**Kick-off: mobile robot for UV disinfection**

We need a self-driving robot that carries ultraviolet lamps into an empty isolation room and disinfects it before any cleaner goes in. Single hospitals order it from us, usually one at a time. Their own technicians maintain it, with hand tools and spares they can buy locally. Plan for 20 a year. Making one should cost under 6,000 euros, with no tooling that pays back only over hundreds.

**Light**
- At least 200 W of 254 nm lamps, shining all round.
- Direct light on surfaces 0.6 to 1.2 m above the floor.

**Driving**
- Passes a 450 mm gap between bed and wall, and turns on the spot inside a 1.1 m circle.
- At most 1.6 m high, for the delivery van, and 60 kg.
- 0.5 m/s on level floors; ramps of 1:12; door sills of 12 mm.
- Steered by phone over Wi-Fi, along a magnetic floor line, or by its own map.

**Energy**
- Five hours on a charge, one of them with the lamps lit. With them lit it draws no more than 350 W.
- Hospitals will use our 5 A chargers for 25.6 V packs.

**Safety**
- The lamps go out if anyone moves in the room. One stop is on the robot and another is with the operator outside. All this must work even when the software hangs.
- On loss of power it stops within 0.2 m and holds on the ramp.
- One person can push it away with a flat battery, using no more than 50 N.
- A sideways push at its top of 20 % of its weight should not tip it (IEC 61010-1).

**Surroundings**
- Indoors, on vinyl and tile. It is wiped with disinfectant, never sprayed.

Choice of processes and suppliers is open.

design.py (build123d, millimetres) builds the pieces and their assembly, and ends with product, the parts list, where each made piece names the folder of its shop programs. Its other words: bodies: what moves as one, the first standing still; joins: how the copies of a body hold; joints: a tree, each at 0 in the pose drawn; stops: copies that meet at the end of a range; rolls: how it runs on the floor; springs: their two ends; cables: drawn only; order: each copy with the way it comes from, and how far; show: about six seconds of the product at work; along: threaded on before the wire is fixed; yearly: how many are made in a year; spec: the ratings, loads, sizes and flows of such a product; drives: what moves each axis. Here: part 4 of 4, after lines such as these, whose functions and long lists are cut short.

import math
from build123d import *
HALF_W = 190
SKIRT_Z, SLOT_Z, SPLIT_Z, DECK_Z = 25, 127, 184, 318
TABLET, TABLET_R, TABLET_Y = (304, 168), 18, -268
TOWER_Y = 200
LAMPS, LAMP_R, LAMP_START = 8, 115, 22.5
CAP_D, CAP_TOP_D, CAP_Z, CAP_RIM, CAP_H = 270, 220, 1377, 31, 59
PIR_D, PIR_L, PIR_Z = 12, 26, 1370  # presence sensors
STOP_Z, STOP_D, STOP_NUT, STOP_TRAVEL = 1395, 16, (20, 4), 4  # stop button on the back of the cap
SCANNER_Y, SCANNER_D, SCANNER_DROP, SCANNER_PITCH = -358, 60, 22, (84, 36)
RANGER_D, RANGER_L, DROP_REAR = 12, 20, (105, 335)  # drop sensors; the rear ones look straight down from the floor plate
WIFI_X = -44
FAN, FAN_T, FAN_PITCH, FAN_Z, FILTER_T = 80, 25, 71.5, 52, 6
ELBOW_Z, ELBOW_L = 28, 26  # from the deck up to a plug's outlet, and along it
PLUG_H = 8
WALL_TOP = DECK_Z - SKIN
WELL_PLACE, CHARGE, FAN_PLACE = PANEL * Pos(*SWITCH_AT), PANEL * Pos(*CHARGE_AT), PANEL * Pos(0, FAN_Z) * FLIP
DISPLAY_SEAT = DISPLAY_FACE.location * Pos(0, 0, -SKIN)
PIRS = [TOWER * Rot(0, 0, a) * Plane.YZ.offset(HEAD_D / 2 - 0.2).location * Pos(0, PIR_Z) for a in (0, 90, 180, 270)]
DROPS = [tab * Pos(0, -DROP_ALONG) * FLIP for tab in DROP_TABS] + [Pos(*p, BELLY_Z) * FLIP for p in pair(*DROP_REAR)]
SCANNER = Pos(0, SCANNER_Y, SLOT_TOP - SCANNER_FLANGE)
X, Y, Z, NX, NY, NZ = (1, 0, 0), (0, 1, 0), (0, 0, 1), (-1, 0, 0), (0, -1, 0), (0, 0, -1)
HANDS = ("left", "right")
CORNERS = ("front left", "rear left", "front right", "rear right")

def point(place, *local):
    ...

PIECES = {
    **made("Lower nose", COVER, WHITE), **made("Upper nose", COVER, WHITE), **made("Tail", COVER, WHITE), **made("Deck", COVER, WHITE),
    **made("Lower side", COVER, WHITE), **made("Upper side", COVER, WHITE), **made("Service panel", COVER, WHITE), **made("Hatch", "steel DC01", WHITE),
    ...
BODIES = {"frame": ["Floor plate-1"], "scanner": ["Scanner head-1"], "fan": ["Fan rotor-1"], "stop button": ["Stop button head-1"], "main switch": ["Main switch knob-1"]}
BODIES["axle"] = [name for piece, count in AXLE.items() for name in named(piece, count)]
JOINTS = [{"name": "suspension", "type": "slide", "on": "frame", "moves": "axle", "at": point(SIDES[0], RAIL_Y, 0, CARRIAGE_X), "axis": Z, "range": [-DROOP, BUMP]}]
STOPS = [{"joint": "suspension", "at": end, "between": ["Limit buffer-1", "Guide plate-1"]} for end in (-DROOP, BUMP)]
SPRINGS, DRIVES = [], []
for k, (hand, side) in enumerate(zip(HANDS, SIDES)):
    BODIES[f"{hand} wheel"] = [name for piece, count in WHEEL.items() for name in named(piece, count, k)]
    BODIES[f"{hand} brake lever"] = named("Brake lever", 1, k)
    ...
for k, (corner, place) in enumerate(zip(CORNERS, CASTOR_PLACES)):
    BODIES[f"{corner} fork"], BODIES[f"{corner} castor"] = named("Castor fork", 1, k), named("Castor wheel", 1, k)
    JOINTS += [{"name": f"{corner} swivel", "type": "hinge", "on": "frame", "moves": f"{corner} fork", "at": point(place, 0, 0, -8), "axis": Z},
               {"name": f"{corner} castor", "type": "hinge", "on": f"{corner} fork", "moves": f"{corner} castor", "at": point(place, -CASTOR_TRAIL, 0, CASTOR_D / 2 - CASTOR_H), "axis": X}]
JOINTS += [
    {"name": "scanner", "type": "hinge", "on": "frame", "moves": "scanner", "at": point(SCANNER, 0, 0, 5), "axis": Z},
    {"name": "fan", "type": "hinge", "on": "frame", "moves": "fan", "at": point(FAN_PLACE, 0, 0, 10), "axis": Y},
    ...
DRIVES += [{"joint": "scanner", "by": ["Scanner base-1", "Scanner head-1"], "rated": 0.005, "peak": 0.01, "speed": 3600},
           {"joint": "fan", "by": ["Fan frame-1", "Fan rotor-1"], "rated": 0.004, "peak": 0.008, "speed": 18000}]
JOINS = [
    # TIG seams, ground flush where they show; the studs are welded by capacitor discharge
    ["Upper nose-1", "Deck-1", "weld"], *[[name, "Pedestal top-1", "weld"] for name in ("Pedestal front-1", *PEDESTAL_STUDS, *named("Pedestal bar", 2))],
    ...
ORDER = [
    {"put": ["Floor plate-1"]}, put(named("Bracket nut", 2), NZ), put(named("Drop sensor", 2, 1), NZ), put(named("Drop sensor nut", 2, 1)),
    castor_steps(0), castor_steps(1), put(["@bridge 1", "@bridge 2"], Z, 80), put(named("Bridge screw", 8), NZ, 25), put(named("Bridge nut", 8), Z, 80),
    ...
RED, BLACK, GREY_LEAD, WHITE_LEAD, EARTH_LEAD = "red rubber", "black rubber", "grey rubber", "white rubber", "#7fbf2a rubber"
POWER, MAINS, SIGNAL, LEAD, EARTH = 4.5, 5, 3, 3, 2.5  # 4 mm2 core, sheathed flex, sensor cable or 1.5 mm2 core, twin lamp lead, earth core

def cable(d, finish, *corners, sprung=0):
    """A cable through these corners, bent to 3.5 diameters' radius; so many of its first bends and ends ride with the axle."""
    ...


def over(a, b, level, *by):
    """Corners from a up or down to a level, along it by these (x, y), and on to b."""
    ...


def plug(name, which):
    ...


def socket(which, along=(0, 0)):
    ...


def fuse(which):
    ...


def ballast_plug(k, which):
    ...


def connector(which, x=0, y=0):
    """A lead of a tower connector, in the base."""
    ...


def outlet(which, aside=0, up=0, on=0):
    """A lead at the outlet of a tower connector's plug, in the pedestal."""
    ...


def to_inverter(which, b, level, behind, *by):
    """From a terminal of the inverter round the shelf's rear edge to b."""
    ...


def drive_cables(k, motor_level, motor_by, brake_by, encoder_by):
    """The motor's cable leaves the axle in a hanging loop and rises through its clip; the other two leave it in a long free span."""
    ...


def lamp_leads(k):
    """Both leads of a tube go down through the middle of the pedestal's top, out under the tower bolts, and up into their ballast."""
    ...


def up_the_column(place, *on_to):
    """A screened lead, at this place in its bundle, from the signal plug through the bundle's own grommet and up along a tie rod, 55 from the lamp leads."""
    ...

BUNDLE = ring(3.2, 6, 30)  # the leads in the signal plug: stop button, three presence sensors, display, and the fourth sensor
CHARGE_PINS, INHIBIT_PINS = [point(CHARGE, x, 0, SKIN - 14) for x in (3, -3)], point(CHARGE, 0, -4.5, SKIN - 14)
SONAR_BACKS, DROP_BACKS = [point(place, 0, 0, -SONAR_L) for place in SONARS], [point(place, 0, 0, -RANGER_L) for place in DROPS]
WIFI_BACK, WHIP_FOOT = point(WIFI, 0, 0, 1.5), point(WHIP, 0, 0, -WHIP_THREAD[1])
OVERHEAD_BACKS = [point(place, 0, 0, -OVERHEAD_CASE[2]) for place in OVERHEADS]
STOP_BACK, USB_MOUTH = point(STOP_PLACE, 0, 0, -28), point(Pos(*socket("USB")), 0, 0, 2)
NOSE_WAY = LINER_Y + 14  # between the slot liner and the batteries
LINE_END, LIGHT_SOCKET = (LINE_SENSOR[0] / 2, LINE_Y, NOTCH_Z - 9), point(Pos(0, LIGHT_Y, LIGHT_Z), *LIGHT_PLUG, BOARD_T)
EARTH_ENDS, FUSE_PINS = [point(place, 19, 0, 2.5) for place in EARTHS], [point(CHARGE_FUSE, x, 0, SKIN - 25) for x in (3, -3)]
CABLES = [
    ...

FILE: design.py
    cable(SIGNAL, BLACK, CHARGE_PINS[1], *over((CHARGE_PINS[1][0], 318, CHARGE_PINS[1][2]), fuse("charge return"), 252)),
    # lamps
    cable(POWER, RED, *to_inverter("plus", fuse("lamps"), 270, 314)),
    cable(POWER, BLACK, *to_inverter("minus", fuse("lamps return"), 268, 314)),
    cable(MAINS, GREY_LEAD, *to_inverter("mains", plug("Lamp relay", "in"), 268, 314, (-34, 322))),
    cable(MAINS, GREY_LEAD, plug("Lamp relay", "out"), connector("mains")),
    cable(EARTH, EARTH_LEAD, *to_inverter("earth", (-140, *EARTH_ENDS[0][1:]), 280, 314), EARTH_ENDS[0]),
    cable(EARTH, EARTH_LEAD, EARTH_ENDS[1], *over((-54, *EARTH_ENDS[1][1:]), connector("mains", 0, -5), 278)),
    cable(EARTH, EARTH_LEAD, outlet("mains", -4.5), outlet("mains", -4.5, on=14), (-86, *EARTH_ENDS[4][1:]), EARTH_ENDS[4]),
    cable(EARTH, EARTH_LEAD, EARTH_ENDS[3], (0, 150, EARTH_ENDS[3][2]), (0, 170, 380), (0, TOWER_Y, 380), (0, TOWER_Y, 1402), (0, 225, 1402), (0, 240, EARTH_ENDS[2][2]), EARTH_ENDS[2]),
    cable(MAINS, GREY_LEAD, outlet("mains"), *[(*p, DECK_Z + ELBOW_Z) for p in ((-133, 294), (-133, 232), ballast_plug(0, "mains")[:2])], ballast_plug(0, "mains")),
    *[cable(MAINS, GREY_LEAD, *over(ballast_plug(k, "loop"), ballast_plug(k + 1, "mains"), 346, *by)) for k, by in enumerate(([], [(-70, 168), (70, 168)], []))],
    *[lead for k in range(LAMPS) for lead in lamp_leads(k)],
    # drives
    cable(POWER, RED, *over(fuse("drives"), plug("Drive relay", "in"), 264)),
    cable(POWER, RED, *over(plug("Drive relay", "out"), plug("Motor driver", "plus"), 264)),
    cable(POWER, BLACK, *over(fuse("drives return"), plug("Motor driver", "minus"), 258, (20, 226), (-40, 226))),
    *drive_cables(0, 266, [(-20, 70), (-20, 170)], [(2, 125, 240)], [(14, 120, 273), (37, 120, 273)]),
    *drive_cables(1, 302, [(-112, -75), (-112, 180)], [(-6, 125, 250)], [(6, 60, 280)]),
    # computer
    cable(SIGNAL, GREY_LEAD, *over(fuse("converter"), plug("Converter", "in"), 285, (0, 262), (-58, 266))),
    cable(SIGNAL, GREY_LEAD, *over(plug("Converter", "out"), plug("Computer", "power"), 262, (-145, 240), (-145, 190))),
    cable(SIGNAL, BLACK, *over(point(SCANNER, -16, 0, 22 + PLUG_H), plug("Computer", "scanner"), 267, (-130, SCANNER_Y))),
    cable(SIGNAL, BLACK, *over((-122, TABLET_Y + 60, WALL_TOP - 14), plug("Computer", "panel"), 282)),
    cable(SIGNAL, BLACK, WIFI_BACK, *over((WIFI_X, NOSE_WAY, WIFI_BACK[2]), plug("Computer", "antenna"), 273, (-102, -250), (-102, 50))),
    *[cable(SIGNAL, BLACK, *over(back, plug("Computer", f"{hand} overhead"), level, *by)) for back, hand, level, by in zip(
        OVERHEAD_BACKS, HANDS, (286, 278), ([(128, -250), (128, 36), (118, 112), (60, 112)], [(-142, 100)]))],
    cable(SIGNAL, BLACK, *over(plug("Inertial sensor", "data"), plug("Computer", "inertial"), 270)),
    cable(SIGNAL, BLACK, USB_MOUTH, *over((-12, *USB_MOUTH[1:]), plug("Computer", "controller"), 270)),
    cable(SIGNAL, BLACK, outlet("signal", *BUNDLE[4]), outlet("signal", *BUNDLE[4], 8), (30, 240, 324), (30, 95, 324), (0, 60, 352), point(DISPLAY_SEAT, 0, 0, -12)),
    cable(SIGNAL, BLACK, *over(connector("signal", -3), plug("Computer", "display"), 277, (10, 200))),
    # radio stop's antenna
    cable(SIGNAL, BLACK, *over(plug("Radio stop", "antenna"), connector("antenna"), 276)),
    cable(SIGNAL, BLACK, outlet("antenna"), *over(outlet("antenna", on=16), WHIP_FOOT, 384)),
    # controller board
    cable(SIGNAL, GREY_LEAD, *over(fuse("board"), socket("supply"), 252, (143, 200), (143, 150))),
    cable(SIGNAL, GREY_LEAD, *over(socket("driver"), plug("Motor driver", "signal"), 250)),
    cable(SIGNAL, GREY_LEAD, *over(socket("drive relay"), plug("Drive relay", "coil"), 266)),
    cable(SIGNAL, GREY_LEAD, *over(socket("lamp relay"), plug("Lamp relay", "coil"), 272)),
    cable(SIGNAL, GREY_LEAD, *to_inverter("enable", socket("inverter"), 290, 314)),
    cable(MAINS, "yellow rubber", *over(socket("radio stop"), plug("Radio stop", "contacts"), 254)),  # seven cores: supply, both channels, and the search button's contact, which is fed from the supply
    cable(MAINS, "yellow rubber", *over(connector("signal", 3), socket("tower"), 275)),
    cable(SIGNAL, "yellow rubber", INHIBIT_PINS, (INHIBIT_PINS[0], 356, INHIBIT_PINS[2]), *over((22, 338, INHIBIT_PINS[2]), socket("charger"), 244, (22, 200), (62, 140))),
    cable(2, GREY_LEAD, *over(point(FAN_PLACE, -28, -FAN / 2, 12), socket("fan"), 298)),
    cable(SIGNAL, GREY_LEAD, LINE_END, (114, *LINE_END[1:]), (114, -355, LINE_END[2]), (114, -355, 95), *over((120, NOSE_WAY, 95), socket("line"), 268, (120, 40))),
    cable(SIGNAL, GREY_LEAD, LIGHT_SOCKET, (*LIGHT_SOCKET[:2], 95), *over((LIGHT_SOCKET[0], NOSE_WAY, 95), socket("light"), 296, (97, NOSE_WAY), (97, 62))),
    *[cable(SIGNAL, GREY_LEAD, back, *over(point(Pos(*back), *reach, 0), socket(f"{which} sonar"), level, *by)) for back, which, reach, level, by in zip(
        SONAR_BACKS, ("front left", "front right", "rear left", "rear right"), ((0, 11), (0, 11), (0, -32), (-8, -36)), (283, 289, 282, 286),
        ([], [(-100, -215), (108, -215), (108, 45)], [(130, 300), (130, 175)], [(118, 328), (150, 280)]))],
    *[cable(SIGNAL, GREY_LEAD, back, *over(point(place, 0, 0, -RANGER_L - 12), socket("front drop", (x, 0)), level, *by)) for back, place, x, level, by in zip(
        DROP_BACKS, DROPS, (2, -2), (256, 275), ([(104, -300), (104, 45)], [(-80, -340), (112, -340), (112, 30)]))],
    *[cable(SIGNAL, GREY_LEAD, *over(back, socket("rear drop", (0, y)), level, *by)) for back, y, level, by in zip(
        DROP_BACKS[2:], (2, -2), (294, 302), ([(140, 290), (140, 165)], [(110, 335), (134, 270), (134, 165)]))],
    # head: each presence sensor has a lead of its own
    up_the_column(BUNDLE[0], (14, 260, 1402), (0, 285, STOP_Z), STOP_BACK),
    *[up_the_column(BUNDLE[k], point(place, 0, 0, -PIR_L - 20), point(place, 0, 0, -PIR_L)) for k, place in zip((5, 1, 2, 3), PIRS)],
]

product = {
    "name": "AUMR UV-C disinfection robot",
    "yearly": 20,
    "pieces": PIECES,
    "bodies": BODIES,
    "joins": JOINS,
    "joints": JOINTS,
    "stops": STOPS,
    "springs": SPRINGS,
    "drives": DRIVES,
    "rolls": {"along": NY, "wheels": [["left wheel", "Tyre-1"], ["right wheel", "Tyre-2"], *[[f"{corner} castor", f"Castor wheel-{k + 1}"] for k, corner in enumerate(CORNERS)]]},
    # Rails: 25.6 V battery, 30 A main fuse on its plus post, main switch, fuse block; a 5 A charger joins behind the switch, through the socket's 6.3 A fuse.
    #   20 A way, inverter, which stays on the battery, so that no relay closes on its capacitors: 230 V 1.3 A through its RCD, both poles of the lamp relay
    #     and the tower connector to four ballasts, each with two tubes.
    #   15 A way, drive relay, motor driver: 2 x 3.3 A rated, 2 x 7 A peak, on 1.5 mm2 to the motors.
    #   5 A way, converter: 12 V 3 A to the computer, which feeds and reads scanner, touch panel, display, inertial and overhead sensors by USB, and commands the controller by USB.
    #   3 A way, controller board: 24 V 1.2 A to brakes, relay coils, radio stop, presence and line sensors, light board and fan; 5 V 0.4 A to encoders,
    #     ultrasonic and drop sensors. The fan blows in through its filter, and the air leaves through the floor.
    # Stop: two channels, each through one contact of the cap's button and one of the radio stop. Its hand-held button stays with the operator outside the room,
    #   with a switch on the door plugged into it; it is heard on 920 MHz by the whip on the pedestal, 0.7 m from the 2.4 GHz Wi-Fi antenna in the nose.
    #   Channel A feeds the lamp relay, and the drive relay through both brake levers' switches and the charging socket's break contact;
    #   channel B feeds the brakes' coils and enables driver and inverter.
    #   Either alone puts the lamps out and the motors off. The brakes close without current and stop the robot from 0.59 m/s in about 0.1 m.
    # Presence: the sensors see movement, so the robot drives dark from place to place and gives its dose standing. Each sensor has its own core and input.
    #   A gate, with no software, lets lamp relay and inverter on only while all four contacts and the drive relay's mirror contact are closed. As the second channel
    #   the controller reads each sensor, and the computer watches the standing scanner's ranges for a change. A pulled plug, a broken core or a dead sensor reads as a person.
    #   Before each dose the controller takes the sensors' power away, and must see each of the four inputs fall and the lamp relay refuse to close;
    #   after any trip it waits for a new start. Nothing sees a person who lies still: the operator clears the room.
    # Search: the gate also waits for the search button beyond the bed. Its contact must close and open again, and both stop channels must then close within 20 s,
    #   as the door shuts. An opened door, a stop, or movement seen while the tubes are lit clears this, and calls for a new round.
    #   A watchdog drops everything 0.1 s after the controller stops pulsing it.
    # The front drop sensors' spots lie on the floor 0.17 m ahead of the nose and 0.44 m ahead of the castors; the rear ones look straight down. Scanner and ultrasonic sensors see legs.
    #   The overhead sensors give range and direction, and only points ahead of the tower, within 240 of the middle and under 1480 count: jambs, lintels and walls pass,
    #   beds, tables and arms are seen 0.38 m before the tubes reach them. A dead sensor reads as an obstacle.
    # Earth: from the inverter to the top plate, through the tower connector to the pedestal, by a lead from there to the head, and by the flex to the ballasts.
    #   Column, collar, cap and the screwed covers are bonded through their screws and rods, on seats that are masked from the coat.
    "cables": CABLES,
    "order": ORDER,
    "show": [
        {"move": {"roll": 600, "scanner": 1440, "fan": 1440}, "seconds": 1.6},
        {"move": {"suspension": 15}, "seconds": 0.4},
        {"move": {"suspension": 0}, "seconds": 0.4},
        {"light": True, "seconds": 0.4},
        {"move": {"scanner": 2880, "fan": 2880}, "seconds": 1.6, "steady": True},
        {"light": False, "seconds": 0.2},
        {"move": {f"{corner} swivel": 180 for corner in CORNERS}, "seconds": 0.5},
        {"move": {"roll": 0, "scanner": 4320, "fan": 4320}, "seconds": 1.6},
    ],
    # 350 W is drawn with the tubes lit; the five hours are at 60 W with one hour of light, 590 Wh of the batteries' 768
    "spec": {"size": [2 * HALF_W, None, CAP_Z + CAP_H], "grams": 46000,
             "volts": 25.6, "watts": 350, "run_hours": 5},
}
